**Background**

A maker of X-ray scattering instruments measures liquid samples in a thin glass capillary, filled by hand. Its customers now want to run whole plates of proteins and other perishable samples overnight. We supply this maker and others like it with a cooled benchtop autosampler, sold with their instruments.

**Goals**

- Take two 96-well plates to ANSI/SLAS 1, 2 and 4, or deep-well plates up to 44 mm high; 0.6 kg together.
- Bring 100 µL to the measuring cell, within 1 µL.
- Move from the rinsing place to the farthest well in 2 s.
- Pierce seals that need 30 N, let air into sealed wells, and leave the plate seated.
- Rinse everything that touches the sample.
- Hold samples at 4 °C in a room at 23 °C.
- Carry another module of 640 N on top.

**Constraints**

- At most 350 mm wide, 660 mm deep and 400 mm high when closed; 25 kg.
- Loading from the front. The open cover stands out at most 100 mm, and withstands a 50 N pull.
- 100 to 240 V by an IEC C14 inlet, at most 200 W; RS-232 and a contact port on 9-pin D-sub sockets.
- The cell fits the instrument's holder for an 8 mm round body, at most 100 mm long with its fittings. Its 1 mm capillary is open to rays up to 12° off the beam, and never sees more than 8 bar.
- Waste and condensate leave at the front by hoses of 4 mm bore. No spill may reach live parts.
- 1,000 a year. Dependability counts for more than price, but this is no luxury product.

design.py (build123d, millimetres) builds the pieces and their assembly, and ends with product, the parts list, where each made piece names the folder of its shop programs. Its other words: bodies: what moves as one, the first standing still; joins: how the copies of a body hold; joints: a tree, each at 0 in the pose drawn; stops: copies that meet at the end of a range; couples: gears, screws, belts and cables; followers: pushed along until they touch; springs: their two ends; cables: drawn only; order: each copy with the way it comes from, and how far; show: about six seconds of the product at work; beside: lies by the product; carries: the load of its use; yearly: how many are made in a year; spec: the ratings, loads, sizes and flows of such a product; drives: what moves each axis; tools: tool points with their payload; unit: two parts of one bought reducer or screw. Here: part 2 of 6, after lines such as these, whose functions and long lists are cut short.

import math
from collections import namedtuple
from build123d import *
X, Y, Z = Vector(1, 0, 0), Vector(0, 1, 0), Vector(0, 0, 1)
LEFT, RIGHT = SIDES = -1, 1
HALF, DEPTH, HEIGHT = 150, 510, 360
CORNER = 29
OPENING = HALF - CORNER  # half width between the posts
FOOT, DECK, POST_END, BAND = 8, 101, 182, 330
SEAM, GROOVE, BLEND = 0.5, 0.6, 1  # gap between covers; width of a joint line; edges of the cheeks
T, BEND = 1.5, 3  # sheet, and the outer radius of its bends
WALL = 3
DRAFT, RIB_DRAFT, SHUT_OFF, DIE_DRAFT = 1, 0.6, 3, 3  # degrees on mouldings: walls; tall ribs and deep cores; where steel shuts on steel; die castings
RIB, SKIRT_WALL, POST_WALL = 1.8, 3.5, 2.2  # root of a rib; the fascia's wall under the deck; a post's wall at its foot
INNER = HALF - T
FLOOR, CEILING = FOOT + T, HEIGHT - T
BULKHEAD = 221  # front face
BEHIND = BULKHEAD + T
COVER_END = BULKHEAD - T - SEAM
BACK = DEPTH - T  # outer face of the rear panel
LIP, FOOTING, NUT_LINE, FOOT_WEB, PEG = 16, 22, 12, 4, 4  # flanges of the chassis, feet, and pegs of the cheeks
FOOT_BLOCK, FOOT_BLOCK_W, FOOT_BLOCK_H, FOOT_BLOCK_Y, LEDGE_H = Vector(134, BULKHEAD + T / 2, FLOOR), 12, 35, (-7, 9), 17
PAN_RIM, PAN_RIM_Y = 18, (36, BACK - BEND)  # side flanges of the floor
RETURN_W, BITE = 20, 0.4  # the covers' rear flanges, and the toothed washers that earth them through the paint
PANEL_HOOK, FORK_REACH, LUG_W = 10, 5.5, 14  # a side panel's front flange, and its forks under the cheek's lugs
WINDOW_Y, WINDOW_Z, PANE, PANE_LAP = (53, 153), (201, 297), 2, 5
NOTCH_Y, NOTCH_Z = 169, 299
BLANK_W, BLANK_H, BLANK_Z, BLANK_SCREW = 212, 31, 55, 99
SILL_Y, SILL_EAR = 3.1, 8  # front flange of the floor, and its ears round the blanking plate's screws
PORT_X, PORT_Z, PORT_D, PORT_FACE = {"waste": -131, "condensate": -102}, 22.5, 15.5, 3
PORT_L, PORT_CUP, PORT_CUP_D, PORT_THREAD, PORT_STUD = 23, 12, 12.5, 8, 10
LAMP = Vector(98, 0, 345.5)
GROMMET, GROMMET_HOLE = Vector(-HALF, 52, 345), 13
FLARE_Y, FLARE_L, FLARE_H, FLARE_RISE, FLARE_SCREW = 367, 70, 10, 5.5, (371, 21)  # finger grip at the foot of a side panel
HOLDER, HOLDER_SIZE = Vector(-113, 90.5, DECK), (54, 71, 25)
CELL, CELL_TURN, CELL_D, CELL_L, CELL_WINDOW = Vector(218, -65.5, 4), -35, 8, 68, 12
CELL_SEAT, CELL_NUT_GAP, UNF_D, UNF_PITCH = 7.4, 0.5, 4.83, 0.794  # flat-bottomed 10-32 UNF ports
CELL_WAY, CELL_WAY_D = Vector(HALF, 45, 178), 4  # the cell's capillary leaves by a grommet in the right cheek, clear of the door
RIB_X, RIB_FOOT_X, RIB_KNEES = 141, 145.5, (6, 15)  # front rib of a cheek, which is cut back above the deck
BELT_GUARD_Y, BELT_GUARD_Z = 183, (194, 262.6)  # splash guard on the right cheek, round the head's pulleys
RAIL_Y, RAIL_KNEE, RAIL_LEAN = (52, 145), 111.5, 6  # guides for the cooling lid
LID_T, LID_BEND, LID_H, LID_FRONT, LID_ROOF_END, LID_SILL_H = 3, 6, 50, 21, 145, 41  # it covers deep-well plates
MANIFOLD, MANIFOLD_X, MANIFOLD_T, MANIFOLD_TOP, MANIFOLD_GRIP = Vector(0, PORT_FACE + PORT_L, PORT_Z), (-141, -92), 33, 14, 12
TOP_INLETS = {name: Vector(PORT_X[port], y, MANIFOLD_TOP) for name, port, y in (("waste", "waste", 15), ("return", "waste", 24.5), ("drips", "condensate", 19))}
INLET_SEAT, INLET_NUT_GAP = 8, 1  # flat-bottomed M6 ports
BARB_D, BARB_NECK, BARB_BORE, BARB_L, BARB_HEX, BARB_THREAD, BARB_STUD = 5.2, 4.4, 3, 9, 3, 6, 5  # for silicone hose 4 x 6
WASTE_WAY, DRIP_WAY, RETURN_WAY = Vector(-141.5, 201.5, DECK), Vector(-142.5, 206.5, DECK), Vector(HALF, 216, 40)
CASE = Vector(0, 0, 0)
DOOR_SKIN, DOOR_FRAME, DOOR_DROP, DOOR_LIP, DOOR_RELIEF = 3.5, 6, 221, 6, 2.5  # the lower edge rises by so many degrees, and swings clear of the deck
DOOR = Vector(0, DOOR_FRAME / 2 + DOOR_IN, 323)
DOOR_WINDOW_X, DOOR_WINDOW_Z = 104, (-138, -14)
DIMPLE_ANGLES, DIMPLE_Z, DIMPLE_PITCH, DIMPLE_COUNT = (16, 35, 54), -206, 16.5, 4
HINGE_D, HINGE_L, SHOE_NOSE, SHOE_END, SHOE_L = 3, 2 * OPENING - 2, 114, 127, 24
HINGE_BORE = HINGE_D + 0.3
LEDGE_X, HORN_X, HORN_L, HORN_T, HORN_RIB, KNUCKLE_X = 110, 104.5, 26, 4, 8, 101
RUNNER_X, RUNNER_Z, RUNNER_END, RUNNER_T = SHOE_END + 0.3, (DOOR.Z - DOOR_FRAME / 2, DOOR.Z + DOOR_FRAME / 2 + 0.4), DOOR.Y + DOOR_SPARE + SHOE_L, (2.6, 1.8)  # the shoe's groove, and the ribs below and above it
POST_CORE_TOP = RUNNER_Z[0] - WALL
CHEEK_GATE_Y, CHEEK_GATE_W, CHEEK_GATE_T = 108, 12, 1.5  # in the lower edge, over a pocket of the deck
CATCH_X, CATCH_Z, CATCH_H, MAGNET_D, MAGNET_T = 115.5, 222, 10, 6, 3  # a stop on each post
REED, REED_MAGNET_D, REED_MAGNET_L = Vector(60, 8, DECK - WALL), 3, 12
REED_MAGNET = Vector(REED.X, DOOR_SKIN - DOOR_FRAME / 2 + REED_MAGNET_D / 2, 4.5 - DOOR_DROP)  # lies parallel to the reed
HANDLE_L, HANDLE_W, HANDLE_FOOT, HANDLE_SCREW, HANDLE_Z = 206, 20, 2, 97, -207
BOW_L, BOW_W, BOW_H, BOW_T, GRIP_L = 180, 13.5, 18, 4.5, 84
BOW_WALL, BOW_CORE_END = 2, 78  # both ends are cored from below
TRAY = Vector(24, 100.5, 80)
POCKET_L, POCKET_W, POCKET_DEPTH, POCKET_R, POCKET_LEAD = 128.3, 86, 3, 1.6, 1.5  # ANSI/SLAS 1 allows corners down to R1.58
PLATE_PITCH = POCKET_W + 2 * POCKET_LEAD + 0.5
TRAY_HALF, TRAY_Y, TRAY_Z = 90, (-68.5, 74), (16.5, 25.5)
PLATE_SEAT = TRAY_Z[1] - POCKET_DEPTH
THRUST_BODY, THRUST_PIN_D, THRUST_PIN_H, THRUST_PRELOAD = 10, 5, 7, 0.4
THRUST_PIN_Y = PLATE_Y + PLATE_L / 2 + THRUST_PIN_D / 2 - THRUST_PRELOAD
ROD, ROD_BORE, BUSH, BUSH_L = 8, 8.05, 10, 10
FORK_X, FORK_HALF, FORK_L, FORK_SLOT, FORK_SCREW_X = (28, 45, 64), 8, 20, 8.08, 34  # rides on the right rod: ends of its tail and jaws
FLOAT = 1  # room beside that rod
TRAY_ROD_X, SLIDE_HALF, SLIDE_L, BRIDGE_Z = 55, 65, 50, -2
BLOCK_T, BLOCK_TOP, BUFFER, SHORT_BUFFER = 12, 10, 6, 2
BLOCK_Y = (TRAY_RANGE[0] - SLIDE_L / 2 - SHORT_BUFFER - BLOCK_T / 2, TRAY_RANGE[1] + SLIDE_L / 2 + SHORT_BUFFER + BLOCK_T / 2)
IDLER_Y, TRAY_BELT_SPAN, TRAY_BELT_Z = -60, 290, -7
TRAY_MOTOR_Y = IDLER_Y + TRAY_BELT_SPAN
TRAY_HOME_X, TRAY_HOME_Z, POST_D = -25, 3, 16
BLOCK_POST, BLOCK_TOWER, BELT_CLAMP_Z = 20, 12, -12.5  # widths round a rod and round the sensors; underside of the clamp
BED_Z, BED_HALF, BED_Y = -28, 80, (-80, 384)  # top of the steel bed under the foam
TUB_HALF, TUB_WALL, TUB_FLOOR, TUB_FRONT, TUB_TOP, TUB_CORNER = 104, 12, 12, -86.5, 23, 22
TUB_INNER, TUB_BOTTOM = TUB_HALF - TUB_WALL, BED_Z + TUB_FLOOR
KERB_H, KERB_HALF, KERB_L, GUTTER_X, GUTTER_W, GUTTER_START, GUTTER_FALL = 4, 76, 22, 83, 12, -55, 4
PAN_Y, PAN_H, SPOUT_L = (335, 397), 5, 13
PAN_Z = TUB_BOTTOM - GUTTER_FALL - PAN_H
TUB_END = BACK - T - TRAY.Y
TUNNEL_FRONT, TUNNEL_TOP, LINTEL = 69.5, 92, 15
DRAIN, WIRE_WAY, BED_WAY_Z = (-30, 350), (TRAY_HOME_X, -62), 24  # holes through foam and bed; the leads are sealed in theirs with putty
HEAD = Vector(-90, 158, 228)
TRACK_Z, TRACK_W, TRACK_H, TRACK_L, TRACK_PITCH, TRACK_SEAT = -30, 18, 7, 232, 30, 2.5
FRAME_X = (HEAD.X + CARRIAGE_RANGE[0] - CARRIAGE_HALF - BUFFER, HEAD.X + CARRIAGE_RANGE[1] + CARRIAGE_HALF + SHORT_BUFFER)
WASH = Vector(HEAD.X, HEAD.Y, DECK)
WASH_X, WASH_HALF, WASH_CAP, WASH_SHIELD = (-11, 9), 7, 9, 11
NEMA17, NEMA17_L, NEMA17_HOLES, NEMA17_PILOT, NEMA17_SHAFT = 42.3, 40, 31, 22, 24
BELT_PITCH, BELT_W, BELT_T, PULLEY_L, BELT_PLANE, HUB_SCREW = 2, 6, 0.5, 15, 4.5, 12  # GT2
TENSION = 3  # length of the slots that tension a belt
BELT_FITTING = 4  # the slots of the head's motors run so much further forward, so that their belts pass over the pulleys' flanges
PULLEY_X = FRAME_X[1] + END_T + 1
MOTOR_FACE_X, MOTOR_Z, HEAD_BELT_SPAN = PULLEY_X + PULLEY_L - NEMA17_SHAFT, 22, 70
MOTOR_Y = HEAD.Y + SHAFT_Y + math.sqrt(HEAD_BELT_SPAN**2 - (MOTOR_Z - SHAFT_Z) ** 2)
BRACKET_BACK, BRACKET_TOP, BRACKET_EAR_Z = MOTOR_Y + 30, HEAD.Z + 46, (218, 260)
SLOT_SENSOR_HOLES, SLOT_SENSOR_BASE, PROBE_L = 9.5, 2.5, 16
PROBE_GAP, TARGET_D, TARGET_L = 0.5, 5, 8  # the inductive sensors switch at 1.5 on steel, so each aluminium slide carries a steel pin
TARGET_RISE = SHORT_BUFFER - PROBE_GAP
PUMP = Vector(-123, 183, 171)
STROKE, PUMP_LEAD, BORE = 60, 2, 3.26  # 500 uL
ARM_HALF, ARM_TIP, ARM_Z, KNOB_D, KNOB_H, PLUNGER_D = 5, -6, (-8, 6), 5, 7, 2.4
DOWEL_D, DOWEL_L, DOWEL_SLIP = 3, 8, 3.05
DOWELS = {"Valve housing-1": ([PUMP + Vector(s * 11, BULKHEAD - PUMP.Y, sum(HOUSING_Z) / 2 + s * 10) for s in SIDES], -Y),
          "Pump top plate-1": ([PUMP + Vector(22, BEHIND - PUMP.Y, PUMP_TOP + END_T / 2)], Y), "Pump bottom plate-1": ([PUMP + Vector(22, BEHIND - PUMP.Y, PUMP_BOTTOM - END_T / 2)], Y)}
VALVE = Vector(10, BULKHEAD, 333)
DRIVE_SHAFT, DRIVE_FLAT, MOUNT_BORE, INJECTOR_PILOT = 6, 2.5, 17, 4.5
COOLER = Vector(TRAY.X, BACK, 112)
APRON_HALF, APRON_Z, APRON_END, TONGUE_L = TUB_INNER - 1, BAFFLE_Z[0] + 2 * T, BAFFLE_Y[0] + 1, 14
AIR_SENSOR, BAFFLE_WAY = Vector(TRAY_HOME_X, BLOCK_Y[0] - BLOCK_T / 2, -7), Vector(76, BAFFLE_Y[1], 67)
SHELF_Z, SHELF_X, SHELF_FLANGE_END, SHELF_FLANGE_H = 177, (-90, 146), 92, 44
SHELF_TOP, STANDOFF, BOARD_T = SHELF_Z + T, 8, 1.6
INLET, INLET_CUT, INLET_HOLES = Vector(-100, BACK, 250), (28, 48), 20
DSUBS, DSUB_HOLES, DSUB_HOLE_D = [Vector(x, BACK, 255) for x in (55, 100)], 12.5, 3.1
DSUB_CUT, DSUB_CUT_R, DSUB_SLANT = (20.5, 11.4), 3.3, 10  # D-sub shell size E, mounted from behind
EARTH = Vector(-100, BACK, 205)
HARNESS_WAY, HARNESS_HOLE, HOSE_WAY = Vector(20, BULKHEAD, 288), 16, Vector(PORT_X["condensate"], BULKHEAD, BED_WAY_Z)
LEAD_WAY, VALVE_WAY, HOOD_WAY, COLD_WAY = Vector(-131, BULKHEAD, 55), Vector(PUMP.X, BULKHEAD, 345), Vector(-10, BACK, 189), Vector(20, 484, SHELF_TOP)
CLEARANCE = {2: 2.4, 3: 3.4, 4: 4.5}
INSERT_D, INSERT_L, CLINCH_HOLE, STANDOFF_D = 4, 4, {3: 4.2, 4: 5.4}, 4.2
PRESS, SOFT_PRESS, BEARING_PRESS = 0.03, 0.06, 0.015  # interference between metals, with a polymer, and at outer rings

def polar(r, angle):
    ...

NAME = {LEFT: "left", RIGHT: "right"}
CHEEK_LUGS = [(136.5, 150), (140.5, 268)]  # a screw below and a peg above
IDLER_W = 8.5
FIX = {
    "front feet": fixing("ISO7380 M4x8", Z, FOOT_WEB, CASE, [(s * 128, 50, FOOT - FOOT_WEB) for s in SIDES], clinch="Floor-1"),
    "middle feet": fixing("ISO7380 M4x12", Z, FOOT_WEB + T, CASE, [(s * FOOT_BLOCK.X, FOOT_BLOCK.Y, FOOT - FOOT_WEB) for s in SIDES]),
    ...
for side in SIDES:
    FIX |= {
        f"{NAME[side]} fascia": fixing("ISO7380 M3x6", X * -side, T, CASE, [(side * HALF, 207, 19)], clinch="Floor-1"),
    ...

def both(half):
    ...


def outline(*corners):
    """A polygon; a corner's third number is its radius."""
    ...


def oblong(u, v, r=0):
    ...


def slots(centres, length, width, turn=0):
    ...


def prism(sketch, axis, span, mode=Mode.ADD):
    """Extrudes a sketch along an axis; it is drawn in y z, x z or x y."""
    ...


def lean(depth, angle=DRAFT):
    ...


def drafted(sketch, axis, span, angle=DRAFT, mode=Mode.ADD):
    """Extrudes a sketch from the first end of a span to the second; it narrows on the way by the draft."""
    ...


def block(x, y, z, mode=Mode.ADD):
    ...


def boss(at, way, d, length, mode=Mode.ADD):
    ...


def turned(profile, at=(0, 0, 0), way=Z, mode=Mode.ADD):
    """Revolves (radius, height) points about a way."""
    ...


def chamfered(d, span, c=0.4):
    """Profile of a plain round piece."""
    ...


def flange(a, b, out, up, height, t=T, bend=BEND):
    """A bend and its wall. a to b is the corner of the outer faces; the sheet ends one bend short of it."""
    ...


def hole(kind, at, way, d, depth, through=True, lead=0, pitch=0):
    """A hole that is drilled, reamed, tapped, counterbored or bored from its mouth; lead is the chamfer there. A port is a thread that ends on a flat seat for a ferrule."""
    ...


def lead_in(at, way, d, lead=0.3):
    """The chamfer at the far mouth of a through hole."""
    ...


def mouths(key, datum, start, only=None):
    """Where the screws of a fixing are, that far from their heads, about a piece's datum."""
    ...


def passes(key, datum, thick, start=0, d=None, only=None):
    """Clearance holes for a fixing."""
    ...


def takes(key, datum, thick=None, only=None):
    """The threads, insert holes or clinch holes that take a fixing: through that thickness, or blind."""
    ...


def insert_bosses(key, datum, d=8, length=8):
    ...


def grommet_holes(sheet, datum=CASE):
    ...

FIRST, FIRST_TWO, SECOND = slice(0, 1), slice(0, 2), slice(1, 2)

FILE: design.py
def make_bulkhead():
    """Wall between the wet front and the electrics; it straddles the foam tunnel, and the top cover bears on its edge. Its side flanges end under the cover's bands."""
    edge, low, thick = INNER - BEND, FLOOR + BEND, (BULKHEAD, BEHIND)
    left, right, arch, ledge, heel = TRAY.X - TUB_HALF - SEAM, TRAY.X + TUB_HALF + SEAM, TRAY.Z + TUNNEL_TOP, FLOOR + LEDGE_H, -120
    with BuildPart() as bulkhead:
        prism(outline((-edge, ledge), (heel, ledge), (heel, low), (left, low), (left, arch), (right, arch), (right, ledge), (edge, ledge), (edge, CEILING), (-edge, CEILING)), "Y", thick)
        for s in SIDES:
            flange((s * INNER, BULKHEAD, ledge), (s * INNER, BULKHEAD, BAND - SEAM), X * s, Y, LIP)
            takes(f"{NAME[s]} cheek", CASE, T)
            boss((s * CHEEK_LUGS[1][0], BULKHEAD, CHEEK_LUGS[1][1]), Y, PEG + 0.4, T, Mode.SUBTRACT)
        flange((heel, BULKHEAD, FLOOR), (left, BULKHEAD, FLOOR), -Z, Y, FOOTING)
        prism(oblong((FRAME_X[1] - 1, PULLEY_X + 10), (HEAD.Z - 31, HEAD.Z + 31), 3), "Y", thick, Mode.SUBTRACT)  # belts
        prism(oblong((PUMP.X - ARM_HALF - 1, PUMP.X + ARM_HALF + 1), (PUMP.Z + ARM_Z[0] - STROKE - 2, PUMP.Z + ARM_Z[1] + 2), 2), "Y", thick, Mode.SUBTRACT)  # plunger arm
        for at, d in ((VALVE, MOUNT_BORE + 0.6), (HARNESS_WAY, HARNESS_HOLE)):
            boss(at, Y, d, T, Mode.SUBTRACT)
        grommet_holes("bulkhead")
        passes("carriage home", CASE, T, SLOT_SENSOR_BASE + T, 7.5)
        passes("rail", CASE, T, TRACK_SEAT + T, 7.5)
        passes("end plates", CASE, T, -T, 7.5, FIRST_TWO)
        passes("injector", CASE, T, 4)
        for key in ("foot blocks", "shelf front", "bracket ear", "pump top", "pump bottom", "valve housing", "valve mount", "relief valve"):
            passes(key, CASE, T)
        for at in (at for places, _ in DOWELS.values() for at in places):
            hole("ream", (at.X, BULKHEAD, at.Z), Y, DOWEL_SLIP, T)
        for key in ("bulkhead", "channel", "drip tray", "hook", "wash bracket"):
            takes(key, CASE, T)
    return bulkhead.part


def make_shelf():
    """Carries supply, boards, air pump and the head's motors, above any spill; both long edges are turned down."""
    (left, right), front, back = (x - s * BEND for s, x in zip(SIDES, SHELF_X)), BEHIND + BEND, BACK - T - BEND
    with BuildPart() as shelf:
        block((left, right), (front, back), (SHELF_Z, SHELF_TOP))
        flange((left + 1, BEHIND, SHELF_Z), (SHELF_FLANGE_END, BEHIND, SHELF_Z), -Y, Z, SHELF_FLANGE_H)
        for a, b in ((left + 1, -30), (90, right - 1)):
            flange((a, BACK - T, SHELF_Z), (b, BACK - T, SHELF_Z), Y, Z, FOOTING)
        for s, x in zip(SIDES, SHELF_X):
            flange((x, front + 1, SHELF_TOP), (x, back - 1, SHELF_TOP), X * s, -Z, LIP)
        for key in ("shelf front", "shelf rear", "motor bracket", "air pump"):
            takes(key, CASE, T)
        passes("supply", CASE, T)
        passes("rail", CASE, T, TRACK_SEAT + 2 * T, 4.5, slice(1, 7))
        grommet_holes("shelf")
        for at in STANDOFFS:
            boss(at, Z, STANDOFF_D, T, Mode.SUBTRACT)
    return shelf.part


STANDOFFS = [Vector(h.X, h.Y, SHELF_Z) for key in ("controller", "cooler board") for h in FIX[key].heads]


def make_motor_bracket():
    """Holds the carriage's and the lift's motor; slots let their belts go on, and tension them. Its ear leads their pull straight into the bulkhead, and a flange stiffens its rear edge."""
    thick, low = (MOTOR_FACE_X, MOTOR_FACE_X + T), SHELF_TOP + BEND
    front, back = BEHIND + BEND, BRACKET_BACK - BEND
    with BuildPart() as bracket:
        prism(outline((front, low), (back, low), (back, BRACKET_TOP), (front + 12, BRACKET_TOP, 4), (front, BRACKET_EAR_Z[1] + 2)), "X", thick)
        flange((MOTOR_FACE_X, front + 1, SHELF_TOP), (MOTOR_FACE_X, back - 1, SHELF_TOP), -Z, X, FOOTING)
        flange(*[(thick[1], BEHIND, z) for z in BRACKET_EAR_Z], -Y, -X, 28)
        flange(*[(thick[1], BRACKET_BACK, z) for z in (low + 1, BRACKET_TOP)], Y, -X, LIP)
        takes("bracket ear", CASE, T)
        prism(slots([(MOTOR_Y - BELT_FITTING / 2, HEAD.Z + s * MOTOR_Z) for s in SIDES], TENSION + BELT_FITTING, NEMA17_PILOT + 0.4), "X", thick, Mode.SUBTRACT)
        prism(slots([(h.Y - BELT_FITTING / 2, h.Z) for h in FIX["head motors"].heads], TENSION + BELT_FITTING, CLEARANCE[3]), "X", thick, Mode.SUBTRACT)
        passes("motor bracket", CASE, T)
    return bracket.part


JACK_POSTS = [at + X * s * DSUB_HOLES for at in DSUBS for s in SIDES]


def make_rear_panel():
    edge, thick = INNER - BEND, (BACK - T, BACK)
    with BuildPart() as panel:
        block(both(edge), thick, (FLOOR + BEND, CEILING - BEND))
        flange((-edge, BACK, CEILING), (edge, BACK, CEILING), Z, -Y, LIP)
        flange((-edge, BACK, FLOOR), (edge, BACK, FLOOR), -Z, -Y, FOOTING)
        prism(oblong((COOLER.X - 50, COOLER.X + 50), (COOLER.Z - 36, COOLER.Z + 36), 4), "Y", thick, Mode.SUBTRACT)  # Peltier modules
        prism(oblong((INLET.X - INLET_CUT[0] / 2, INLET.X + INLET_CUT[0] / 2), (INLET.Z - INLET_CUT[1] / 2, INLET.Z + INLET_CUT[1] / 2), 2), "Y", thick, Mode.SUBTRACT)
        (w, h), r, slant = DSUB_CUT, DSUB_CUT_R, math.radians(DSUB_SLANT)
        wide = w / 2 - r + r / math.tan(math.pi / 4 - slant / 2)
        narrow = wide - h * math.tan(slant)
        for at in DSUBS:  # D-sub shell size E
            prism(Pos(at.X, at.Z) * outline((-narrow, -h / 2, r), (narrow, -h / 2, r), (wide, h / 2, r), (-wide, h / 2, r)), "Y", thick, Mode.SUBTRACT)
        for at in JACK_POSTS:
            boss(at, -Y, DSUB_HOLE_D, T, Mode.SUBTRACT)
        prism(slots([(x, 303) for x in range(-100, 101, 10)], 26, 4, 90), "Y", thick, Mode.SUBTRACT)  # warm air out
        prism(slots([(x, 110) for x in range(-122, -91, 10)], 60, 4, 90), "Y", thick, Mode.SUBTRACT)  # cool air in
        grommet_holes("rear panel")
        boss(EARTH, -Y, 4, T, Mode.SUBTRACT)
        passes("shelf rear", CASE, T)
        for key in ("rear feet", "rear panel", "left panel", "right panel", "top rear", "hot sink", "hood", "inlet"):
            takes(key, CASE, T)
    return panel.part


# ================================================================ covers
def post_back(x):
    """The y of a post's rear face, on which the halves of its mould shut."""
    return CORNER - lean(HALF - x, SHUT_OFF)


def make_top_cover():
    """Its front corners are cut back for the posts."""
    edge, nose, start, drop = HALF - BEND, OPENING - SEAM, CORNER + SEAM, HEIGHT - BAND
    with BuildPart() as cover:
        half = [(nose, BEND), (nose, post_back(nose) + SEAM), (edge - 4, start), (edge, start), (edge, DEPTH - BEND)]
        prism(outline(*half, *[(-x, y) for x, y in half[::-1]]), "Z", (CEILING, HEIGHT))
        flange((-nose, 0, HEIGHT), (nose, 0, HEIGHT), -Y, -Z, drop)
        flange((RETURN_W + 1 - HALF, DEPTH, HEIGHT), (HALF - RETURN_W - 1, DEPTH, HEIGHT), Y, -Z, drop)
        for s in SIDES:
            flange((s * HALF, start, HEIGHT), (s * HALF, DEPTH - BEND, HEIGHT), X * s, -Z, drop)
            flange((s * HALF, DEPTH, BAND), (s * HALF, DEPTH, HEIGHT - BEND - 1), Y, X * -s, RETURN_W)
            passes(f"{NAME[s]} band", CASE, T)
        passes("top rear", CASE, T, BITE)
        boss(LAMP, Y, 6.2, T, Mode.SUBTRACT)
        grommet_holes("top cover")
    return cover.part


def flare(s, inset, low=FOOT):
    """The cone of the finger grip; it stands out furthest at the panel's lower edge, and runs into the panel above and at both ends."""
    r, slope = (FLARE_L**2 / 4 + FLARE_RISE**2) / (2 * FLARE_RISE), FLARE_RISE / FLARE_H
    foot, height = r - inset * math.hypot(1, slope) + slope * (FOOT - low), FOOT + 2 * FLARE_H - low
    with BuildPart() as cone:
        turned([(0, 0), (foot, 0), (foot - slope * height, height), (0, height)], (s * (HALF + FLARE_RISE - r), FLARE_Y, low))
        block((s * INNER, s * 2 * HALF), (0, DEPTH), (low, low + height), Mode.INTERSECT)
    return cone.part


def side_panel(s):
    """Hooks round the bulkhead in front and round the rear panel behind; its forks let it come off with the cheek in place."""
    front, top, low = BULKHEAD - T, BAND - SEAM, FLOOR + 1
    with BuildPart() as panel:
        block((s * INNER, s * HALF), (front + BEND, DEPTH - BEND), (FOOT, top))
        block((s * INNER, s * HALF), (front, front + BEND), (FOOT, FOOT + PAN_RIM))
        flange((s * HALF, front, FOOT + PAN_RIM + T), (s * HALF, front, top), -Y, X * -s, PANEL_HOOK)
        flange((s * HALF, DEPTH, low), (s * HALF, DEPTH, top), Y, X * -s, RETURN_W)
        for x, z in CHEEK_LUGS:
            root, tip, side = s * (HALF - PANEL_HOOK), s * (x - FORK_REACH), LUG_W / 2
            prism(outline((root, z - side), (tip, z - side, 3), (tip, z + side, 3), (root, z + side)), "Y", (front, BULKHEAD))
            prism(slots([(s * (x - 5), z)], 10, PEG + 0.4), "Y", (front, BULKHEAD), Mode.SUBTRACT)
        add(flare(s, 0))
        add(flare(s, T), mode=Mode.SUBTRACT)
        passes(f"{NAME[s]} panel", CASE, T, BITE)
        passes(f"{NAME[s]} flare", CASE, T)
    return panel.part


def make_left_panel():
    return side_panel(LEFT)


def make_right_panel():
    return side_panel(RIGHT)


def plan(inset, end):
    """The case's front in plan, set in by so much."""
    return outline((inset - HALF, inset, CORNER - inset), (HALF - inset, inset, CORNER - inset), (HALF - inset, end), (inset - HALF, end))


WELL_X = (TRAY.X - TUB_HALF - SEAM, TRAY.X + TUB_HALF + SEAM)


def guide_face(s):
    """The x and z of a lid guide's inner face, from the deck up."""
    x = WELL_X[s > 0]
    return [(x, DECK), (x - s * lean(RAIL_KNEE - DECK, SHUT_OFF), RAIL_KNEE), (x - s * RAIL_LEAN, RAIL_KNEE + RAIL_LEAN)]


def skirt_room(end):
    """The room under the deck, with a rebate for each side flange of the floor."""
    under, cove = DECK - WALL, DECK - WALL - 2
    with BuildPart() as room:
        prism(plan(SKIRT_WALL, end), "Z", (cove, under))
        fillet(room.edges().group_by(Axis.Z)[-1].sort_by(Axis.Y)[:-1], WALL / 2)
        drafted(plan(SKIRT_WALL - lean(cove - FOOT, RIB_DRAFT), end), "Z", (FOOT, cove), RIB_DRAFT)
        drafted(oblong(both(INNER + lean(PAN_RIM / 2, RIB_DRAFT)), (PAN_RIM_Y[0] - 1, end)), "Z", (FOOT, FOOT + PAN_RIM + SEAM), RIB_DRAFT)
    return room.part


def make_fascia():
    """Base cover with the deck; it slides on from the front, round the foam tub, the wash station and the drains, and carries no hose. Slides form its upright outer faces."""
    lip, under, (left, right) = TRAY.Y + TUB_FRONT - SEAM, DECK - WALL, WELL_X
    blank_z = (BLANK_Z - BLANK_H / 2, BLANK_Z + BLANK_H / 2)
    with BuildPart() as fascia:
        prism(plan(0, COVER_END), "Z", (FOOT, DECK))
        fillet(fascia.edges().group_by(Axis.Z)[-1].filter_by(lambda e: e.center().Y < COVER_END - 1), 1.5)
        add(skirt_room(BULKHEAD + 10), mode=Mode.SUBTRACT)
        prism(outline((left, lip, TUB_CORNER), (right, lip, TUB_CORNER), (right, COVER_END), (left, COVER_END)), "Z", (under, DECK), Mode.SUBTRACT)
        # recess and opening for the blanking plate, whose screws draw the wall against the floor's flange
        prism(oblong(both(BLANK_W / 2 + SEAM), (blank_z[0] - SEAM, blank_z[1] + SEAM), 4 + SEAM), "Y", (0, T), Mode.SUBTRACT)
        prism(oblong(both(BLANK_SCREW - SILL_EAR), (blank_z[0] + 5, blank_z[1] - 5), 3), "Y", (0, SKIRT_WALL), Mode.SUBTRACT)
        passes("blanking plate", CASE, SKIRT_WALL)
        for s in SIDES:  # lid guides
            (foot, _), (knee, _), (tip, top) = face = guide_face(s)
            with BuildPart():
                prism(outline(*face, (tip + s * 1.4, top + 1.4), (knee + s * 2, RAIL_KNEE + 0.8), (foot + s * 2, DECK)), "Y", RAIL_Y)
                drafted(oblong((foot - 10, foot + 10), RAIL_Y), "Z", (DECK, top + 2), SHUT_OFF, Mode.INTERSECT)
        for x in PORT_X.values():
            turned([(0, 0), (PORT_D / 2 + SEAM + lean(PORT_CUP), 0), (PORT_D / 2 + SEAM, PORT_CUP), (0, PORT_CUP)], (x, 0, PORT_Z), Y, Mode.SUBTRACT)
        # bosses and ribs
        insert_bosses("bottle holder", CASE)
        for s in SIDES:
            for y in (45, 125, 185):
                with BuildPart():
                    drafted(oblong((s * (HALF - 1), s * (HALF - 16)), (y - RIB / 2, y + RIB / 2)), "Z", (under, under - 18), RIB_DRAFT)
                    prism(outline((s * (HALF - 18), under), (s * (HALF - 18), under - 18), (s * (HALF - 2), under - 18)), "Y", (y - RIB, y + RIB), Mode.SUBTRACT)
            drafted(oblong((s * (HALF - WALL - 0.3), s * (HALF - WALL - 0.3 - RIB)), (120, 190)), "Z", (DECK, DECK + 3))  # locates the cheek
            prism(Pos(s * (HALF - WALL + CHEEK_GATE_T / 2), CHEEK_GATE_Y) * oblong(both(CHEEK_GATE_T / 2 + 0.3), both(CHEEK_GATE_W / 2 + 1), 0.5), "Z", (DECK - 0.7, DECK), Mode.SUBTRACT)
            passes(f"{NAME[s]} fascia", CASE, WALL)
            # joint lines
            block((s * OPENING - GROOVE / 2, s * OPENING + GROOVE / 2), (0, GROOVE), (FOOT, DECK), Mode.SUBTRACT)
            block((s * HALF, s * (HALF - GROOVE / 2)), (CORNER - GROOVE / 2, CORNER + GROOVE / 2), (FOOT, DECK), Mode.SUBTRACT)
        # slots that are open to the back: wash station, waste tube and drip hose, and the cell's return
        prism(oblong((WASH.X + WASH_X[0] - 1, TRAY.X), (WASH.Y - WASH_SHIELD - 1, BULKHEAD + 5), 1), "Z", (under, DECK), Mode.SUBTRACT)
        drafted(oblong((DRIP_WAY.X - 4, DRIP_WAY.X + 4), (WASTE_WAY.Y - 3, BULKHEAD + 5), 2), "Z", (under - WALL, DECK), RIB_DRAFT, Mode.SUBTRACT)
        prism(slots([(COVER_END, RETURN_WAY.Z)], 2 * (COVER_END - RETURN_WAY.Y), 3), "X", (HALF - SKIRT_WALL, HALF), Mode.SUBTRACT)
        takes("bottle holder", CASE)
    return fascia.part


def make_blanking_plate():
    with BuildPart() as plate:
        prism(oblong(both(BLANK_W / 2), both(BLANK_H / 2), 4), "Y", (0, T))
        passes("blanking plate", Z * BLANK_Z, T)
    return plate.part


def post_core(s):
    """The outline at z = POST_END of the hollow in a post, which a slide draws out downward."""
    near, far = OPENING + POST_WALL, HALF
    with BuildSketch() as core:
        with Locations((s * OPENING, CORNER)):
            Circle(CORNER - POST_WALL)
        add(outline((s * near, 0), (s * far, 0), (s * far, post_back(far) - POST_WALL), (s * near, post_back(near) - POST_WALL)), mode=Mode.INTERSECT)
        fillet(core.vertices(), 3)
    return core.sketch


def door_runner(s):
    """Two ribs with the shoe's groove between them, and a ledge for the open door."""
    inside, (low, high), (below, above) = HALF - WALL, RUNNER_Z, RUNNER_T
    root, tip = lean(inside - RUNNER_X, RIB_DRAFT), lean(RUNNER_X - OPENING, RIB_DRAFT)
    end, back = RUNNER_END - root, RUNNER_END + RIB + root
    with BuildPart() as ribs:
        drafted(outline((0, low - below - root), (back, low - below - root, 2), (back, high + above + root, 2), (0, high + above + root), (0, high - root), (end, high - root), (end, low + root), (0, low + root)),
                "X", (s * inside, s * OPENING), RIB_DRAFT)
        drafted(oblong((DOOR_FRAME + 1, RUNNER_END + RIB - tip), (low - below + tip, low)), "X", (s * OPENING, s * LEDGE_X), RIB_DRAFT)
        drafted(oblong((0, RUNNER_END + 1), (high - 1.2 - root, high + 1)), "X", (s * inside, s * RUNNER_X), RIB_DRAFT)  # guides the shoe sideways
        drafted(oblong((0, DOOR_FRAME + root), (DOOR.Z - RIB / 2, DOOR.Z + RIB / 2)), "X", (s * inside, s * OPENING), RIB_DRAFT)  # stops it in front
        for y in range(CORNER + 2, int(RUNNER_END) - 10, 26):
            drafted(oblong((y - RIB / 2, y + RIB / 2), (low - 1, high + 1)), "X", (s * inside, s * (RUNNER_X + 1)), RIB_DRAFT)
        for y in (13, 24):
            with BuildPart():
                drafted(oblong((y - RIB / 2, y + RIB / 2), (low - 16, low - 1)), "X", (s * OPENING, s * (LEDGE_X + 0.5)), RIB_DRAFT)
                prism(outline((s * OPENING, low - 16), (s * LEDGE_X, low - 16), (s * LEDGE_X, low - below)), "Y", (y - RIB, y + RIB), Mode.SUBTRACT)
        prism(plan(1, COVER_END), "Z", (POST_END, HEIGHT), Mode.INTERSECT)
    return ribs.part

def cheek(s):
    """Side of the hood with its corner post, window and door runner; it leaves its mould along x."""
    inside, top, fall, roof = HALF - WALL, BAND - SEAM, lean(CORNER, RIB_DRAFT), CEILING - 2
    band_end, upstand, tongue = NOTCH_Y - WALL if s == LEFT else COVER_END, INNER - 2.5, 4.2
    with BuildPart() as part:
        # post: a slide cores it from below, and above the runner it is open to the inside
        prism(plan(0, 2 * CORNER), "Z", (POST_END, HEIGHT))
        fillet(part.edges().group_by(Axis.Z)[-1], 2)
        prism(outline((s * OPENING, 0), (s * HALF, 0), (s * HALF, CORNER), (s * OPENING, post_back(OPENING))), "Z", (POST_END, HEIGHT), Mode.INTERSECT)
        prism(outline((s * OPENING, POST_END), (s * HALF, POST_END + fall), (s * HALF, HEIGHT - fall), (s * OPENING, HEIGHT)), "Y", (0, CORNER), Mode.INTERSECT)
        drafted(post_core(s), "Z", (POST_END, POST_CORE_TOP), RIB_DRAFT, Mode.SUBTRACT)
        with BuildPart(mode=Mode.SUBTRACT):
            drafted(oblong((tongue, 2 * CORNER), (RUNNER_Z[0] - 1, roof), WALL / 2), "X", (s * OPENING, s * HALF), RIB_DRAFT)
            prism(plan(WALL, 2 * CORNER), "Z", (POST_END, HEIGHT), Mode.INTERSECT)
        # a tongue bears the top cover's nose and its bend
        drafted(outline((T, BAND + 5), (tongue, BAND + 5), (tongue, roof, WALL / 2), (CORNER - 3, roof), (CORNER - 3, CEILING), (T, CEILING, BEND - T)), "X", (s * OPENING, s * (SHOE_NOSE + SEAM)), RIB_DRAFT)
        # wall and front rib
        block((s * inside, s * HALF), (CORNER, COVER_END), (DECK, top))
        prism(outline((s * inside, post_back(inside)), (s * HALF, CORNER), (s * inside, CORNER)), "Z", (DECK, top))
        cove = (inside - WALL, post_back(inside - WALL))
        prism(outline((s * cove[0], cove[1]), (s * inside, post_back(inside), WALL / 2), (s * inside, CORNER + WALL), (s * (HALF - 1), CORNER + WALL), (s * (HALF - 1), cove[1] - 1)), "Z", (POST_END + WALL, POST_CORE_TOP - WALL))
        with BuildPart():
            prism(outline((s * inside, post_back(inside)), (s * RIB_X, post_back(RIB_X)), (s * RIB_X, CORNER + 1.5), (s * inside, CORNER + 2)), "Z", (DECK, POST_END + WALL))
            rib = [(inside, DECK), (RIB_FOOT_X, DECK + fall), (RIB_FOOT_X, DECK + RIB_KNEES[0]), (RIB_X, DECK + RIB_KNEES[1]), (RIB_X, POST_END + WALL - fall), (inside, POST_END + WALL)]
            prism(outline(*[(s * x, z) for x, z in rib]), "Y", (0, 2 * CORNER), Mode.INTERSECT)
        block((s * HALF, s * (HALF - GROOVE / 2)), (CORNER - GROOVE / 2, CORNER + GROOVE / 2), (POST_END, top), Mode.SUBTRACT)
        prism(oblong(WINDOW_Y, WINDOW_Z, 4), "X", (s * inside, s * HALF), Mode.SUBTRACT)
        fillet(part.faces().sort_by(Axis.X, reverse=s == LEFT)[-1].inner_wires().edges(), BLEND)
        # the door's stop; its magnet slides in from the tip, and meets the door's face to face
        tip = CATCH_X - CATCH_H / 2
        drafted(oblong((DOOR_FRAME - lean(MAGNET_D / 2, RIB_DRAFT), DOOR_FRAME + 2 * MAGNET_T), (CATCH_Z - CATCH_H / 2, CATCH_Z + CATCH_H / 2), 1), "X", (s * OPENING, s * tip), RIB_DRAFT)
        prism(slots([(s * tip, CATCH_Z)], CATCH_H, MAGNET_D + 0.1), "Y", (0, DOOR_FRAME + MAGNET_T), Mode.SUBTRACT)
        # upstand behind the top cover's band, with a ledge under its roof
        prism(outline((s * INNER, top), (s * INNER, CEILING - T), (s * inside, CEILING), (s * upstand, CEILING), (s * upstand, top - 1.5), (s * inside, top - 2.5), (s * INNER, top - 2.5)), "Y", (CORNER - 1, band_end))
        relief = (GROMMET.Y - 10, GROMMET.Y + 10)
        for span in ((CORNER - 3, relief[0]), (relief[1], band_end)) if s == LEFT else ((CORNER - 3, band_end),):
            drafted(oblong(span, (roof - 0.5, CEILING)), "X", (s * upstand, s * 138), RIB_DRAFT)
        insert_bosses(f"{NAME[s]} band", CASE)
        takes(f"{NAME[s]} band", CASE)
        add(door_runner(s))
        roots = [(inside, CORNER + 2, (DECK + POST_END) / 2), (inside, RUNNER_END / 2, POST_CORE_TOP), (upstand, RUNNER_END - 30, roof - 1)]  # of front rib, runner and ledge
        fillet([part.edges().filter_by(lambda e: e.length > 2 * CORNER).sort_by_distance((s * x, y, z))[0] for x, y, z in roots], RIB / 2)
        # lugs to the bulkhead, whose rear faces a slide forms
        for x, z in CHEEK_LUGS:
            face = BULKHEAD - T - WALL - lean(inside - x, RIB_DRAFT)
            with BuildPart():
                drafted(oblong((face, BEHIND), (z - LUG_W / 2, z + LUG_W / 2), 2), "X", (s * inside, s * (x - 5)), RIB_DRAFT)
                block(both(HALF), (BULKHEAD - T, BEHIND), (z - LUG_W, z + LUG_W), Mode.SUBTRACT)
        turned([(0, 0), (PEG / 2, 0), (PEG / 2 - lean(4), 4), (PEG / 2 - 1, 5), (0, 5)], (s * x, BULKHEAD - T, z), Y)
        passes(f"{NAME[s]} cheek", CASE, 2 * WALL, -WALL)
        prism(outline((s * HALF, top), (s * (HALF - BLEND), top), (s * HALF, top - BLEND)), "Y", (CORNER, COVER_END), Mode.SUBTRACT)  # bevel under the band
        if s == LEFT:  # lined notch for tubing, and room for the grommet
            liner = 2.4
            prism(outline((NOTCH_Y, NOTCH_Z, 4), (COVER_END, NOTCH_Z), (COVER_END, top), (NOTCH_Y, top)), "X", (-HALF, -inside), Mode.SUBTRACT)
            drafted(outline((NOTCH_Y - liner, NOTCH_Z - liner, 4 + liner), (COVER_END, NOTCH_Z - liner), (COVER_END, NOTCH_Z), (NOTCH_Y, NOTCH_Z, 4), (NOTCH_Y, top), (NOTCH_Y - liner, top)), "X", (-inside, 9 - HALF))
            prism(oblong(relief, (GROMMET.Z - 10, HEIGHT + 10), 6), "X", (-HALF, -upstand), Mode.SUBTRACT)
        else:  # way for the cell's capillary
            boss(CELL_WAY, -X, CELL_WAY_D, WALL, Mode.SUBTRACT)
            # splash guard: a rib in front of the head's pulleys, above and below them
            near, (low, high) = BELT_GUARD_Y, BELT_GUARD_Z
            drafted(outline((COVER_END, low), (near, low), (near, high), (COVER_END, high), (COVER_END, high - RIB), (near + RIB, high - RIB), (near + RIB, low + RIB), (COVER_END, low + RIB)),
                    "X", (inside, PULLEY_X + 1), RIB_DRAFT)
    return part.part


def make_left_cheek():
    return cheek(LEFT)


def make_right_cheek():
    return cheek(RIGHT)


def make_side_pane():
    with BuildPart() as pane:
        prism(oblong(both((WINDOW_Y[1] - WINDOW_Y[0]) / 2 + PANE_LAP), both((WINDOW_Z[1] - WINDOW_Z[0]) / 2 + PANE_LAP), 6), "Z", (0, PANE))
    return pane.part


def make_door():
    """Framed window above, and below a panel whose wings wrap the case's corners; it leaves its mould along y."""
    face, half, nose = -DOOR_FRAME / 2, OPENING - SEAM, SHOE_NOSE - 0.3
    back, wing_top, wing_end = face + DOOR_SKIN, POST_END - SEAM - DOOR.Z, face + CORNER - 0.7
    bore, bar, rib = HINGE_BORE, -5, 2
    with BuildPart() as door:
        prism(Pos(0, face) * plan(0, 2 * CORNER), "Z", (-DOOR_DROP, wing_top))
        prism(Pos(0, face) * plan(DOOR_SKIN, 2 * CORNER), "Z", (-DOOR_DROP, wing_top), Mode.SUBTRACT)
        prism(outline((face, -DOOR_DROP), (wing_end, lean(wing_end - face, DOOR_RELIEF) - DOOR_DROP), (wing_end, wing_top - lean(wing_end - face)), (face, wing_top)), "X", both(HALF), Mode.INTERSECT)
        # frame, hollowed from the back between its ribs
        side = [(half, wing_top - 25), (half, bar + 0.5), (nose, bar + 0.5), (nose, DOOR_LIP)]
        drafted(outline(*side, *[(-x, z) for x, z in side[::-1]]), "Y", (face, -face))
        drafted(oblong(both(LEDGE_X - 1), (wing_top - 30, bar), 2), "Y", (-face, back), mode=Mode.SUBTRACT)
        drafted(oblong(both(DOOR_WINDOW_X + 0.1), (DOOR_WINDOW_Z[0] - 0.1, DOOR_WINDOW_Z[1] + 0.1), 3), "Y", (back, face), mode=Mode.SUBTRACT)
        drafted(oblong(both(KNUCKLE_X), (bar + 2.5, DOOR_LIP - 3.5), 1), "Y", (-face, -bore / 2), mode=Mode.SUBTRACT)  # channel for the hinge rod
        for s in SIDES:
            magnet = Vector(s * CATCH_X, -face, CATCH_Z - DOOR.Z)
            for span in ((wing_top - 25 + rib, magnet.Z - MAGNET_D / 2 - rib), (magnet.Z + MAGNET_D / 2 + rib, bar - rib)):
                drafted(oblong((s * (LEDGE_X - 1 + rib), s * (half - rib)), span, 1.5), "Y", (-face, back), mode=Mode.SUBTRACT)
            boss(magnet, -Y, MAGNET_D + 0.1, MAGNET_T + 0.1, Mode.SUBTRACT)
            # a ribbed horn behind the rod comes down on the cheek's ledge when the door is level
            drafted(oblong((s * HORN_X, s * (nose - lean(DOOR_FRAME - HORN_T))), (DOOR_LIP - 2, HORN_L)), "Y", (-face - HORN_T, -face))
            with BuildPart():
                drafted(oblong((s * (HORN_X + 0.5), s * (LEDGE_X - 1.2)), (bar - 4, HORN_L)), "Y", (back, HORN_RIB - face))
                prism(outline((back, bar - 3), (-face, bar - 2), (HORN_RIB - face, -2), (HORN_RIB - face, DOOR_LIP), (-face, HORN_L - 1), (back, HORN_L - 1)), "X", both(HALF), Mode.INTERSECT)
            turned([(0, 0), (bore / 2 + lean(nose - KNUCKLE_X + 1, RIB_DRAFT), 0), (bore / 2, nose - KNUCKLE_X + 1), (0, nose - KNUCKLE_X + 1)], (s * nose, 0, 0), X * -s, Mode.SUBTRACT)
            boss((s * HANDLE_SCREW, face, HANDLE_Z), Y, CLEARANCE[3], DOOR_SKIN, Mode.SUBTRACT)
            block((s * OPENING - GROOVE / 2, s * OPENING + GROOVE / 2), (face, face + GROOVE / 2), (-DOOR_DROP, wing_top), Mode.SUBTRACT)
            # finger dimples
            with Locations(*[(s * (OPENING + u), face + CORNER - v, DIMPLE_Z + k * DIMPLE_PITCH) for v, u in (polar(CORNER + 2.4, a) for a in DIMPLE_ANGLES) for k in range(DIMPLE_COUNT)]):
                Sphere(3.2, mode=Mode.SUBTRACT)
        # cradle for the switch's magnet
        along_x, along_z = ((middle - size / 2, middle + size / 2) for middle, size in ((REED.X, REED_MAGNET_L + 0.6), (REED_MAGNET.Z, REED_MAGNET_D + 0.3)))
        drafted(oblong((along_x[0] - T, along_x[1] + T), (along_z[0] - T, along_z[1] + T), 1), "Y", (back, -face))
        prism(oblong(along_x, along_z), "Y", (back, -face), Mode.SUBTRACT)
    return door.part


def make_door_pane():
    with BuildPart() as pane:
        prism(oblong(both(DOOR_WINDOW_X + 4.5), (DOOR_WINDOW_Z[0] - PANE_LAP, DOOR_WINDOW_Z[1] + PANE_LAP), 5), "Z", (0, PANE))
    return pane.part


def make_door_shoe():
    """Its nose takes the hinge rod and its tail runs in the cheek's groove."""
    r, side = DOOR_FRAME / 2, OPENING - SEAM
    with BuildPart() as shoe:
        prism(outline((-r, -r, r - 0.1), (SHOE_L, -r, 1), (SHOE_L, r, 1), (-r, r, r - 0.1)), "X", (SHOE_NOSE, side))
        prism(oblong((r, SHOE_L), both(r), 1), "X", (side, SHOE_END))
        hole("ream", (side, 0, 0), -X, HINGE_D - SOFT_PRESS, side - SHOE_NOSE)
        lead_in((SHOE_NOSE, 0, 0), X, HINGE_D - SOFT_PRESS, 0.2)
    return shoe.part


def make_hinge_rod():
    with BuildPart() as rod:
        boss((-HINGE_L / 2, 0, 0), X, HINGE_D, HINGE_L)
    return rod.part


def make_handle(cored=True):
    """A bow on two flat feet; z is away from the door."""
    r = ((BOW_L / 2) ** 2 + (BOW_H - HANDLE_FOOT) ** 2) / (2 * (BOW_H - HANDLE_FOOT))
    with BuildPart() as handle:
        with BuildSketch(Plane.XZ) as bow:
            with Locations((0, BOW_H - r)):
                Circle(r)
            Rectangle(HANDLE_L - 2, BOW_H + 1, align=(Align.CENTER, Align.MIN), mode=Mode.INTERSECT)
            Rectangle(HANDLE_L - 2, HANDLE_FOOT, align=(Align.CENTER, Align.MIN))
            fillet(bow.vertices().filter_by(lambda v: abs(abs(v.X) - BOW_L / 2) < 0.1), 8)
        extrude(amount=BOW_W / 2, both=True)
        drafted(oblong(both(HANDLE_L / 2), both(BOW_W / 2)), "Z", (0, BOW_H + 1), DIE_DRAFT, Mode.INTERSECT)
        drafted(oblong(both(HANDLE_L / 2), both(HANDLE_W / 2), 1), "Z", (0, HANDLE_FOOT), DIE_DRAFT)
        for s in SIDES:
            turned([(0, 0), (CLEARANCE[3] / 2 + lean(HANDLE_FOOT, DIE_DRAFT), 0), (CLEARANCE[3] / 2, HANDLE_FOOT), (0, HANDLE_FOOT)], (s * HANDLE_SCREW, 0, HANDLE_FOOT), -Z, Mode.SUBTRACT)
        if cored:
            with BuildSketch(Plane.XZ) as grip:
                with Locations((0, BOW_H - r)):
                    Circle(r - BOW_T)
                Trapezoid(GRIP_L, BOW_H, 90 - DIE_DRAFT, align=(Align.CENTER, Align.MIN), mode=Mode.INTERSECT)
                fillet(grip.vertices().filter_by(lambda v: v.Y > 1 and abs(v.X) > 1), 6)
            extrude(amount=HANDLE_W, both=True, mode=Mode.SUBTRACT)
            for s in SIDES:
                with BuildPart(mode=Mode.SUBTRACT):
                    drafted(oblong((s * (GRIP_L / 2 + BOW_WALL), s * BOW_CORE_END), both(BOW_W / 2 - BOW_WALL), 2), "Z", (0, BOW_H), DIE_DRAFT)
                    boss((0, -HANDLE_W / 2, BOW_H - r), Y, 2 * (r - BOW_WALL), HANDLE_W, Mode.INTERSECT)
    return handle.part


PORT_PROFILE = [(0, PORT_L), (PORT_D / 2 - 0.5, PORT_L), (PORT_D / 2, PORT_L - 0.5), (PORT_D / 2, 0), (PORT_THREAD / 2, 0), (PORT_THREAD / 2, 1 - PORT_STUD), (PORT_THREAD / 2 - 1, -PORT_STUD), (0, -PORT_STUD)]


def make_drain_port():
    """A cup round the barb for the waste hose; its stud is screwed into the manifold with PTFE tape. z = 0 is the seat."""
    with BuildPart() as port:
        turned(PORT_PROFILE)
        hole("counterbore", (0, 0, PORT_L), -Z, PORT_CUP_D, PORT_CUP, through=False)
        hole("tap", (0, 0, PORT_L), -Z, BARB_THREAD, PORT_CUP + BARB_STUD + 1.5, through=False)
        hole("drill", (0, 0, -PORT_STUD), Z, BARB_BORE, PORT_STUD + 3)
    return port.part


def make_manifold():
    """Stands on the floor and carries both ports: one bore gathers the waste, and the other condensate and leaks.."""
    low = FLOOR - MANIFOLD.Z
    with BuildPart() as manifold:
        prism(oblong(MANIFOLD_X, (0, MANIFOLD_T), 2), "Z", (low, MANIFOLD_TOP))
        for x in PORT_X.values():
            hole("tap", (x, 0, 0), Y, PORT_THREAD, PORT_STUD + 2, through=False)
            hole("counterbore", (x, 0, 0), Y, PORT_THREAD + 0.5, 3, through=False)
            hole("tap", (x, MANIFOLD_T, 0), -Y, BARB_THREAD, BARB_STUD + 1.5, through=False)
            hole("drill", (x, MANIFOLD_T, 0), -Y, 4, MANIFOLD_T - PORT_STUD - 3)
        for name in ("waste", "return"):
            hole("port", TOP_INLETS[name], -Z, 6, INLET_SEAT)
            hole("drill", TOP_INLETS[name], -Z, 1.5, MANIFOLD_TOP - 1)
        hole("tap", TOP_INLETS["drips"], -Z, BARB_THREAD, BARB_STUD + 1.5, through=False)
        hole("drill", TOP_INLETS["drips"], -Z, BARB_BORE, MANIFOLD_TOP - 1)
        for at in mouths("manifold", MANIFOLD, 0):
            hole("drill", (at.X, at.Y, MANIFOLD_TOP), -Z, CLEARANCE[3], MANIFOLD_TOP - low)
            hole("counterbore", (at.X, at.Y, MANIFOLD_TOP), -Z, 6.5, MANIFOLD_TOP - at.Z, through=False)
        hole("counterbore", mouths("front feet", MANIFOLD, FOOT_WEB + T)[0], Z, 9, 3.5, through=False)  # clears the foot's nut
    return manifold.part


def make_bottle_holder():
    (w, d, h), wall = HOLDER_SIZE, 2.2
    with BuildPart() as holder:
        drafted(oblong(both(w / 2), both(d / 2), 4), "Z", (h, 0))
        fillet(holder.edges().group_by(Axis.Z)[0], 1)
        with BuildPart(mode=Mode.SUBTRACT) as room:
            drafted(oblong(both(w / 2 - wall), both(d / 2 - wall), 4 - wall + 1), "Z", (h, WALL))
            fillet(room.edges().group_by(Axis.Z)[0], 1)
        passes("bottle holder", HOLDER, WALL)
    return holder.part


CELL_PROFILE, CELL_FLOOR = chamfered(CELL_D, both(CELL_L / 2)), -1.5


def make_cell_body():
    """Holder of the quartz capillary, with a window for the beam. The capillary's sleeves end flush with the seats, which take the ferrules' force."""
    r, end = CELL_D / 2, CELL_L / 2
    with BuildPart() as body:
        turned(CELL_PROFILE)
        block(both(r), (CELL_FLOOR, r), both(CELL_WINDOW), Mode.SUBTRACT)
        for s in SIDES:
            hole("port", (0, 0, s * end), Z * -s, UNF_D, CELL_SEAT, pitch=UNF_PITCH)
            hole("drill", (0, 0, s * end), Z * -s, 2.05, end - CELL_WINDOW)
    return body.part


# ================================================================ tray axis
GUTTER_END = PAN_Y[0] + GUTTER_W


def tub_body():
    with BuildPart() as solid:
        drafted(outline((-TUB_HALF, TUB_FRONT, TUB_CORNER), (TUB_HALF, TUB_FRONT, TUB_CORNER), (TUB_HALF, TUB_END), (-TUB_HALF, TUB_END)), "Z", (TUB_TOP, BED_Z))
        prism(outline((TUB_END, TUB_TOP), (TUB_END, BED_Z), (TUB_END - lean(TUB_TOP - BED_Z, SHUT_OFF), BED_Z)), "X", both(TUB_HALF), Mode.SUBTRACT)
    return solid.part


def make_tub():
    """Moulded foam well in which the tray runs; open at the back. Every way through its floor has a kerb, and two gutters fall to the condensate pan."""
    inner, floor, front, r = TUB_INNER, TUB_BOTTOM, TUB_FRONT + TUB_WALL, 6.2
    kerb, thick = floor + KERB_H, (floor + KERB_H, BED_Z)
    (near, far), (rear_near, rear_far) = ((y - KERB_L / 2, y + KERB_L / 2) for y in BLOCK_Y)
    left, right, spare = WIRE_WAY[0] - 16, 15, lean(kerb - BED_Z)
    with BuildPart() as tub:
        add(tub_body())
        drafted(outline((-inner, front, 11), (inner, front, 11), (inner, TUB_END + 5), (-inner, TUB_END + 5)), "Z", (TUB_TOP, floor), mode=Mode.SUBTRACT)
        # two kerbs: one round the front block, the idler and the lead, and one round the rear block and the pulley
        drafted(outline((left, front - 2), (right, front - 2), (right, near, r), (KERB_HALF, near, 8), (KERB_HALF, far, 8), (-KERB_HALF, far, 8), (-KERB_HALF, near, 8), (left, near, r)), "Z", (floor, kerb))
        half = [(KERB_HALF, rear_near, 8), (KERB_HALF, rear_far, 8), (right, rear_far, r), (right, TRAY_MOTOR_Y + right, 12)]
        drafted(outline(*half, *[(-c[0], *c[1:]) for c in half[::-1]]), "Z", (floor, kerb))
        drafted(oblong(both(GUTTER_X + GUTTER_W / 2 + SEAM), (PAN_Y[0] - SEAM, PAN_Y[1] + SEAM), r), "Z", (floor, PAN_Z), mode=Mode.SUBTRACT)
        for s in SIDES:
            with BuildPart(mode=Mode.SUBTRACT):
                drafted(oblong((s * (GUTTER_X - GUTTER_W / 2), s * (GUTTER_X + GUTTER_W / 2)), (GUTTER_START, GUTTER_END)), "Z", (floor, floor - GUTTER_FALL))
                prism(outline((GUTTER_START, floor), (GUTTER_END, floor), (GUTTER_END, floor - GUTTER_FALL)), "X", both(inner), Mode.INTERSECT)
        # ways for the rod blocks, the idler post, the pulley, the drain and a lead
        drafted(slots([(0, y) for y in BLOCK_Y], 2 * SLIDE_HALF, BLOCK_T + 1 + spare), "Z", thick, mode=Mode.SUBTRACT)
        drafted(slots([(0, IDLER_Y)], TENSION, POST_D + 2 + spare, 90), "Z", thick, mode=Mode.SUBTRACT)
        for at, d in (((0, TRAY_MOTOR_Y), 19), (DRAIN, 14), (WIRE_WAY, 19)):
            turned([(0, 0), (d / 2, 0), (d / 2 + spare, kerb - BED_Z), (0, kerb - BED_Z)], (*at, BED_Z), mode=Mode.SUBTRACT)
    return tub.part


def tunnel_side():
    """The tunnel seen from the side; the halves of its mould shut on both ends."""
    back = lean(TUNNEL_TOP - TUB_TOP, SHUT_OFF)
    return outline((TUNNEL_FRONT, TUB_TOP), (TUB_END, TUB_TOP), (TUB_END - back, TUNNEL_TOP), (TUNNEL_FRONT + back, TUNNEL_TOP))


def make_tunnel():
    """Moulded foam roof into which the tray retreats; its front edge is the lintel."""
    with BuildPart() as tunnel:
        drafted(oblong(both(TUB_HALF), (TUNNEL_FRONT, TUB_END)), "Z", (TUB_TOP, TUNNEL_TOP))
        fillet(tunnel.edges().group_by(Axis.Z)[-1].filter_by(Axis.Y), 3)
        prism(tunnel_side(), "X", both(TUB_HALF), Mode.INTERSECT)
        drafted(oblong(both(TUB_INNER), (TUNNEL_FRONT - 5, TUB_END + 5)), "Z", (TUB_TOP, TUNNEL_TOP - LINTEL), mode=Mode.SUBTRACT)
        turned([(0, 0), (7 + lean(LINTEL), 0), (7, LINTEL), (0, LINTEL)], (COLD_WAY.X - TRAY.X, COLD_WAY.Y - TRAY.Y, TUNNEL_TOP), -Z, Mode.SUBTRACT)
    return tunnel.part


LID_HALF, LID_L = TUB_HALF - RAIL_LEAN, TRAY.Y + TUNNEL_FRONT - LID_FRONT


def make_lid():
    """Slides on the tub's rim, between the guides, until its sills meet the tunnel."""
    t, bend, roof_end, knee = LID_T, LID_BEND, LID_ROOF_END - LID_FRONT, LID_H - LID_BEND - LID_T
    with BuildPart() as lid:
        block(both(LID_HALF - bend), (bend, roof_end), (LID_H - t, LID_H))
        flange((bend + 1 - LID_HALF, 0, LID_H), (LID_HALF - bend - 1, 0, LID_H), -Y, -Z, LID_H, t, bend)
        block(both(LID_HALF - t - 0.2), (0, t), (0, knee))  # the front closes against both sides
        for s in SIDES:
            flange((s * LID_HALF, bend + 1, LID_H), (s * LID_HALF, roof_end, LID_H), X * s, -Z, LID_H, t, bend)
            prism(outline((0, 0), (LID_L, 0, 2), (LID_L, LID_SILL_H, 2), (roof_end, LID_SILL_H), (bend + 1, knee), (0, knee)), "X", (s * (LID_HALF - t), s * LID_HALF))
    return lid.part


def make_rod_block():
    """Holds one end of both tray rods on two posts."""
    datum, face = TRAY + Y * BLOCK_Y[0], BLOCK_T / 2
    with BuildPart() as part:
        sill, post = TRAY_BELT_Z - BELT_W, SLIDE_HALF - BLOCK_POST
        prism(oblong(both(SLIDE_HALF), (BED_Z, BLOCK_TOP)), "Y", both(face))
        for window in ((-post, TRAY_HOME_X - BLOCK_TOWER / 2), (TRAY_HOME_X + BLOCK_TOWER / 2, post)):
            prism(oblong(window, (sill, 2 * BLOCK_TOP), 6), "Y", both(face), Mode.SUBTRACT)
        hole("tap", AIR_SENSOR - Y * BLOCK_Y[0], Y, 3, 6, through=False)
        for s in SIDES:
            hole("ream", (s * TRAY_ROD_X, face, 0), -Y, ROD, BLOCK_T, lead=0.3)
            lead_in((s * TRAY_ROD_X, -face, 0), Y, ROD)
        hole("tap", (TRAY_HOME_X, face, TRAY_HOME_Z), -Y, 5, BLOCK_T, pitch=0.5)
        takes("tray rods", datum, BLOCK_TOP, FIRST_TWO)
        takes("rod blocks", datum, only=FIRST_TWO)
    return part.part


def make_tray_slide():
    """Bridge over the belt, with two bushes on the left rod."""
    leg, face, end = 10 - TRAY_ROD_X, SLIDE_L / 2, FORK_X[1] - 1
    with BuildPart() as slide:
        prism(outline((end, BRIDGE_Z, 3), (end, TRAY_Z[0]), (-SLIDE_HALF, TRAY_Z[0]), (-SLIDE_HALF, -8, 3), (leg, -8), (leg + 6, BRIDGE_Z, 7)), "Y", both(face))
        hole("ream", (-TRAY_ROD_X, -face, 0), Y, BUSH, SLIDE_L, lead=0.3)
        lead_in((-TRAY_ROD_X, face, 0), -Y, BUSH)
        takes("rod fork", TRAY)
        hole("ream", (TRAY_HOME_X, -face, TRAY_HOME_Z), Y, TARGET_D - PRESS, TARGET_L - TARGET_RISE, through=False, lead=0.3)
        takes("tray", TRAY)
        for at in mouths("belt clamp", TRAY, 0):
            hole("drill", (at.X, at.Y, TRAY_Z[0]), -Z, CLEARANCE[3], TRAY_Z[0] - BRIDGE_Z)
            hole("counterbore", (at.X, at.Y, TRAY_Z[0]), -Z, 6.5, TRAY_Z[0] - at.Z, through=False)
    return slide.part


def make_rod_fork():
    """Carries the slide on the right rod, and lets the rods' spacing change with the cold. Its flat seat sets the slot level, and nothing squeezes the jaws.."""
    (tail, web, tip), half, r = FORK_X, FORK_HALF, 3.2
    with BuildPart() as fork:
        prism(outline((tail, -half), (tip, -half, 1), (tip, half, 1), (web, half, 1), (web, BRIDGE_Z, r), (tail, BRIDGE_Z)), "Y", both(FORK_L / 2))
        prism(slots([(tip, 0)], 2 * (tip - TRAY_ROD_X + FLOAT), FORK_SLOT), "Y", both(FORK_L / 2), Mode.SUBTRACT)
        passes("rod fork", TRAY, half + BRIDGE_Z)
    return fork.part


def make_tray(lead=POCKET_LEAD):
    """Two pockets for ANSI/SLAS 1 microplates, with a lead-in all round; cold air reaches the wells through the windows."""
    with BuildPart() as tray:
        prism(oblong(both(TRAY_HALF), TRAY_Y, 6), "Z", TRAY_Z)
        for x in both(PLATE_PITCH / 2):
            prism(oblong((x - POCKET_W / 2, x + POCKET_W / 2), both(POCKET_L / 2), POCKET_R), "Z", (PLATE_SEAT, TRAY_Z[1]), Mode.SUBTRACT)
        if lead:
            chamfer([edge for wire in tray.faces().sort_by(Axis.Z)[-1].inner_wires() for edge in wire.edges()], lead)
        for x in both(PLATE_PITCH / 2):
            for s in SIDES:
                prism(oblong((x - 35, x + 35), (s * 24, s * 56), 8), "Z", TRAY_Z, Mode.SUBTRACT)
            hole("ream", (x, THRUST_PIN_Y, TRAY_Z[1]), -Z, THRUST_BODY, TRAY_Z[1] - TRAY_Z[0])
        passes("tray", TRAY, PLATE_SEAT - TRAY_Z[0])
        takes("apron", TRAY)
    return tray.part


def make_apron():
    """Trails behind the tray and laps over the baffle's floor, so that the cold air can turn back only in front of the plates.."""
    with BuildPart() as apron:
        prism(outline((-APRON_HALF, TRAY_Y[1] + BEND), (APRON_HALF, TRAY_Y[1] + BEND), (APRON_HALF, APRON_END, 4), (-APRON_HALF, APRON_END, 4)), "Z", (APRON_Z, APRON_Z + T))
        flange((-APRON_HALF, TRAY_Y[1], APRON_Z), (APRON_HALF, TRAY_Y[1], APRON_Z), -Y, Z, TRAY_Z[1] - APRON_Z)
        passes("apron", TRAY, T)
    return apron.part


POST_H = TRAY_BELT_Z - IDLER_W / 2 - BED_Z
POST_PROFILE = [(0, 0), (POST_D / 2 - 0.5, 0), (POST_D / 2, 0.5), (POST_D / 2, POST_H - 5), (3, POST_H), (0, POST_H)]


def make_idler_post():
    """Slides in a slot of the bed to tension the tray's belt.."""
    datum = TRAY + Vector(0, IDLER_Y, BED_Z)
    with BuildPart() as post:
        turned(POST_PROFILE)
        takes("idler", datum)
        takes("idler post", datum)
    return post.part
